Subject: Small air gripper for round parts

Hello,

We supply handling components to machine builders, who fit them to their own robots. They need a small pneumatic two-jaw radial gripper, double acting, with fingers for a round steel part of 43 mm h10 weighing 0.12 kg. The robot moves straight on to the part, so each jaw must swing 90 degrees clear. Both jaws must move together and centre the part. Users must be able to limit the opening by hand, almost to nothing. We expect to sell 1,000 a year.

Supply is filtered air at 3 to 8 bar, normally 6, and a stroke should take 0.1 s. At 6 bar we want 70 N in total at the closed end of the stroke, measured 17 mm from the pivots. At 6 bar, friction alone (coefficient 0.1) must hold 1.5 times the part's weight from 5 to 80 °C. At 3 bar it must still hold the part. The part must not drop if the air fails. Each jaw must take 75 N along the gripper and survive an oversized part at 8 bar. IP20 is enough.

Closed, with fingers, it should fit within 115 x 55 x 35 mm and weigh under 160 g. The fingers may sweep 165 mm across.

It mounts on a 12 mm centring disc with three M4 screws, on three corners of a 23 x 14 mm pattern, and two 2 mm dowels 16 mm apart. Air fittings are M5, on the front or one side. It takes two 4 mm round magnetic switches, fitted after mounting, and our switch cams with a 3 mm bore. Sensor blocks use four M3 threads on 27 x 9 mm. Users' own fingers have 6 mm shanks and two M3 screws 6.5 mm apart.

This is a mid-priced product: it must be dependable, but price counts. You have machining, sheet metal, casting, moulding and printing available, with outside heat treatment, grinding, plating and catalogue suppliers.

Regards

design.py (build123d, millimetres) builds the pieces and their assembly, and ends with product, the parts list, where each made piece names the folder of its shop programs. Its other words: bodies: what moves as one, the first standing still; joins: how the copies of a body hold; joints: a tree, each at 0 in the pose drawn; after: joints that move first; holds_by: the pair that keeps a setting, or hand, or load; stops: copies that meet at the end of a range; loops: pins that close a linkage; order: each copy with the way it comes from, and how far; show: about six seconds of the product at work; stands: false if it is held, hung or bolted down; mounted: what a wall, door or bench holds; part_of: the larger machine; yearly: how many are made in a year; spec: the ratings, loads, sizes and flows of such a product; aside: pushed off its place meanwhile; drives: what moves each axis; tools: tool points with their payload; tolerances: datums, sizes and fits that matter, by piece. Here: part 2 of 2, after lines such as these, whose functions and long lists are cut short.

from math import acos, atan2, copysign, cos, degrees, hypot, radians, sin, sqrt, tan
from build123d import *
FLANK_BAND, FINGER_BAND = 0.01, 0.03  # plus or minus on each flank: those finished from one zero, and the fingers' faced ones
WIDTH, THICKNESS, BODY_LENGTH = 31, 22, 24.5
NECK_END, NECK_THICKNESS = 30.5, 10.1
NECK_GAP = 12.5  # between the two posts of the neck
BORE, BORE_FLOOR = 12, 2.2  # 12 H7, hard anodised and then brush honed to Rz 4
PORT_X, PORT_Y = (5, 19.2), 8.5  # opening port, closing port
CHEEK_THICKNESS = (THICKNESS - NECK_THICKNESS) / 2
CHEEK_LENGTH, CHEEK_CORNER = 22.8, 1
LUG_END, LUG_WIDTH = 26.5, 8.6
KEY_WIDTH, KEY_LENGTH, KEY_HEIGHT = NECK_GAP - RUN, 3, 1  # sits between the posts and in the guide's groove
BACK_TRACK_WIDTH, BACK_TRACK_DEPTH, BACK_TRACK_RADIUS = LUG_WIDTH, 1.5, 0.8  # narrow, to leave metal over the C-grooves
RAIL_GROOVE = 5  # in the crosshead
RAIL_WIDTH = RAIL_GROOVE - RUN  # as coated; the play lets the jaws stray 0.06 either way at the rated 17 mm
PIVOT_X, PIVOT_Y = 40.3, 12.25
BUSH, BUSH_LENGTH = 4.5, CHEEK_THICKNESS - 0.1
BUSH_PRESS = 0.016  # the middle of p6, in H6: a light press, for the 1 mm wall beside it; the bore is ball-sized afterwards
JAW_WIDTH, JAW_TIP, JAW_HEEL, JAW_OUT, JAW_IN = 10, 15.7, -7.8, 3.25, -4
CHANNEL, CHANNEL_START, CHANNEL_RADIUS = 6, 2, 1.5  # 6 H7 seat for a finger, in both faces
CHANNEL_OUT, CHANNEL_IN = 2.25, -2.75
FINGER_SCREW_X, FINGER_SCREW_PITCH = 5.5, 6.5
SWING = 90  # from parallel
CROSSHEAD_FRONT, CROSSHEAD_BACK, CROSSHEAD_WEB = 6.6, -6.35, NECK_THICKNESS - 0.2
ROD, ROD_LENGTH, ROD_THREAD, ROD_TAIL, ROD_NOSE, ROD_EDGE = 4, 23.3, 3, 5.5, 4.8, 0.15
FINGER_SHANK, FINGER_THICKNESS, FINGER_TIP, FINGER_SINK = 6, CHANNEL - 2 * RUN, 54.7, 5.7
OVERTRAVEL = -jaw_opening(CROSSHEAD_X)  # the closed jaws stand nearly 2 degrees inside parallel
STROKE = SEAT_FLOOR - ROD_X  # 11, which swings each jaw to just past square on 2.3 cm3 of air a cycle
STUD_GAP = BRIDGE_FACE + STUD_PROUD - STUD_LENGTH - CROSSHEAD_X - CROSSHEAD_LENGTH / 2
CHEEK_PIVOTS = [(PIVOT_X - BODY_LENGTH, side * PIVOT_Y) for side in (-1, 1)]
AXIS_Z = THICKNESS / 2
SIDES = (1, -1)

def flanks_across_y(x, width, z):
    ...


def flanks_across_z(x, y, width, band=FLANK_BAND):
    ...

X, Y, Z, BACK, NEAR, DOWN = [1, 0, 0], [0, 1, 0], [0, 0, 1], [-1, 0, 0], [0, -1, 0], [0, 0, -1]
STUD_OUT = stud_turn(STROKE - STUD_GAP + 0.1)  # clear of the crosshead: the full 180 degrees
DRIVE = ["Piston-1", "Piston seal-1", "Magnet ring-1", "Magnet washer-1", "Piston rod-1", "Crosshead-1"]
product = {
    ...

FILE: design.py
    # The gripper is built upward on its back cheek, which lies in a nest. Rings, bore, rod, rails and pins are greased for life.
    "order": [
        *[{"group": f"{name.lower()} cheek", "steps": [
            {"put": [f"{name} cheek-1"]},
            {"put": [f"Pivot bush-{k}" for k in bushes], "from": way, "travel": 10}]}
          for name, bushes, way in (("Back", (3, 4), Z), ("Front", (1, 2), DOWN))],
        {"group": "guide", "steps": [
            {"put": ["Rod guide-1"]},
            {"put": ["Rod seal-1"], "from": BACK, "travel": 8},
            {"put": ["Guide seal-1"], "from": BACK, "travel": 8}]},
        {"group": "piston", "steps": [
            {"put": ["Piston-1"]},
            {"put": ["Piston seal-1"], "from": BACK, "travel": 8},
            {"put": ["Magnet ring-1"], "from": X, "travel": 8}]},
        # The rod is held by its flats, and both its ends are tightened to 0.3 N m
        {"group": "drive", "steps": [
            {"put": ["Piston rod-1"]},
            {"put": ["Crosshead-1"], "from": X, "travel": 10},
            {"put": ["@guide"], "from": BACK, "travel": 30},
            {"put": ["Magnet washer-1"], "from": BACK, "travel": 10},
            {"put": ["@piston"], "from": BACK, "travel": 10}]},
        {"group": "cylinder", "steps": [
            {"put": ["Housing-1"]},
            {"put": ["Port plug-1", "Port plug-2"], "from": NEAR, "travel": 10},
            {"put": ["Passage plug-1", "Passage plug-2"], "from": Y, "travel": 10},
            {"put": ["@drive"], "from": X, "travel": 35}]},
        *[{"group": f"jaw {k}", "steps": [
            {"put": [f"Jaw-{k}"]},
            {"put": [f"Pivot shaft-{k}"], "from": Z, "travel": 22},
            {"put": [f"Toggle link-{k}"], "from": BACK, "travel": 10},
            {"put": [f"Jaw pin-{k}"], "from": Z, "travel": 14}]} for k in (1, 2)],
        {"put": ["@back cheek"]},
        {"put": ["@cylinder"], "from": Z, "travel": 12},
        # Each jaw drops into its bush with the piston drawn out; pushed home, the crosshead takes both links in its forks
        *[{"put": [f"@jaw {k}"], "from": Z, "travel": 25, "aside": {copy: [6, 0, 0] for copy in DRIVE}} for k in (1, 2)],
        {"put": ["Crosshead pin-1", "Crosshead pin-2"], "from": Z, "travel": 16},
        {"put": ["@front cheek"], "from": Z, "travel": 20},
        {"put": ["Cheek screw-1", "Cheek screw-2"], "from": Z, "travel": 30},
        {"put": ["Bridge-1"], "from": X, "travel": 12},
        {"put": ["Bridge screw-1", "Bridge screw-2"], "from": X, "travel": 15},
        {"put": ["Stroke screw-1"], "from": X, "travel": 20},
        {"put": ["Locknut-1"], "from": X, "travel": 10},
        *[{"put": [f"{name}-{k}"], "from": [sin(radians(OVERTRAVEL)), s * cos(radians(OVERTRAVEL)), 0], "travel": 15}
          for k, s in zip((1, 2), SIDES) for name in ("Finger", "Finger root screw", "Finger screw")],
    ],
    "show": [
        {"move": {"piston": STUD_GAP}, "seconds": 0.5},
        {"move": {"piston": 0}, "seconds": 0.5},
        {"move": {"locknut": 90}, "seconds": 0.2},
        {"move": {"stroke screw": STUD_OUT}, "seconds": 0.6},
        {"move": {"locknut": -STUD_OUT}, "seconds": 0.5},
        {"move": {"piston": STROKE}, "seconds": 1.2},
        {"move": {"piston": 0}, "seconds": 1.2},
        {"move": {"piston": STROKE}, "seconds": 0.7},
        {"move": {"piston": 0}, "seconds": 0.7},
    ],
    # Keys, posts, rails and grooves keep both rails in line with the crosshead; the channels are the users' seats for fingers.
    # The bushes and their seats are held close, so that every bush is tight.
    "tolerances": {
        **{f"{name} cheek": {"general": "ISO 2768-mK",
                             "datums": [[CHEEK_LENGTH / 2, PIVOT_Y, 0], [KEY_LENGTH / 2, KEY_WIDTH / 2, -KEY_HEIGHT / 2], [0, 0, CHEEK_THICKNESS / 2]],
                             "features": flanks_across_y(KEY_LENGTH / 2, KEY_WIDTH, -KEY_HEIGHT / 2)
                             + flanks_across_y(LUG_END / 2, RAIL_WIDTH, BACK_TRACK_DEPTH / 2)
                             + [{"at": [x, y, CHEEK_THICKNESS / 2], "size": "H6"} for x, y in CHEEK_PIVOTS]} for name in ("Front", "Back")},
        "Pivot bush": {"general": "ISO 2768-mK", "features": [{"at": [(BUSH + BUSH_PRESS) / 2, 0, BUSH_LENGTH / 2], "size": "js6"}]},
        "Housing": {"general": "ISO 2768-mK", "features": flanks_across_y(BODY_LENGTH + KEY_LENGTH / 2, NECK_GAP, (NECK_THICKNESS - KEY_HEIGHT) / 2)},
        "Crosshead": {"general": "ISO 2768-mK", "features": flanks_across_y(0, RAIL_GROOVE, (CROSSHEAD_WEB / 2 + CROSSHEAD_FRONT) / 2)
                      + flanks_across_y(0, RAIL_GROOVE, (CROSSHEAD_BACK - CROSSHEAD_WEB / 2) / 2)},
        "Jaw": {"general": "ISO 2768-mK", "features": flanks_across_z(JAW_TIP / 2, (CHANNEL_OUT + JAW_OUT) / 2, CHANNEL)
                + flanks_across_z(JAW_TIP / 2, (CHANNEL_IN + JAW_IN) / 2, CHANNEL)},
        "Finger": {"general": "ISO 2768-mK", "features": flanks_across_z(FINGER_SCREW_PITCH / 2, FINGER_SHANK / 2, FINGER_THICKNESS, FINGER_BAND)},
    },
    "stands": False,
    "mounted": ["Housing-1"],
    "part_of": "handling robot",
    "spec": {
        "grams": 128,
        "ip": 20,
        "work": [{"drive": "piston", "by": "fluid", "out": "far jaw", "travel": SWING, "rated": 60}],
        "mates": [["Housing-1", "M5"], ["Housing-1", "M4"]],
        "flows": [
            {"of": "air", "bar": 8, "in": [PORT_X[0], PORT_Y, THICKNESS - 1], "out": [BORE_FLOOR + 0.5, 0, AXIS_Z + BORE / 2 - 0.6], "bore": 1},
            {"of": "air", "bar": 8, "in": [PORT_X[1], PORT_Y, THICKNESS - 1], "out": [PORT_X[1], 0, AXIS_Z + ROD], "bore": 1},
        ],
        "loads": [
            {"in": "Housing-1", "bar": 8},
            {"on": "Jaw-1", "newtons": 75, "way": X},
            {"on": "Jaw-2", "newtons": 75, "way": X},
            # About the most that 8 bar can drive over dead centre, on work that is over size
            {"joint": "far jaw", "newton_metres": 3},
            {"joint": "near jaw", "newton_metres": 3},
        ],
    },
}
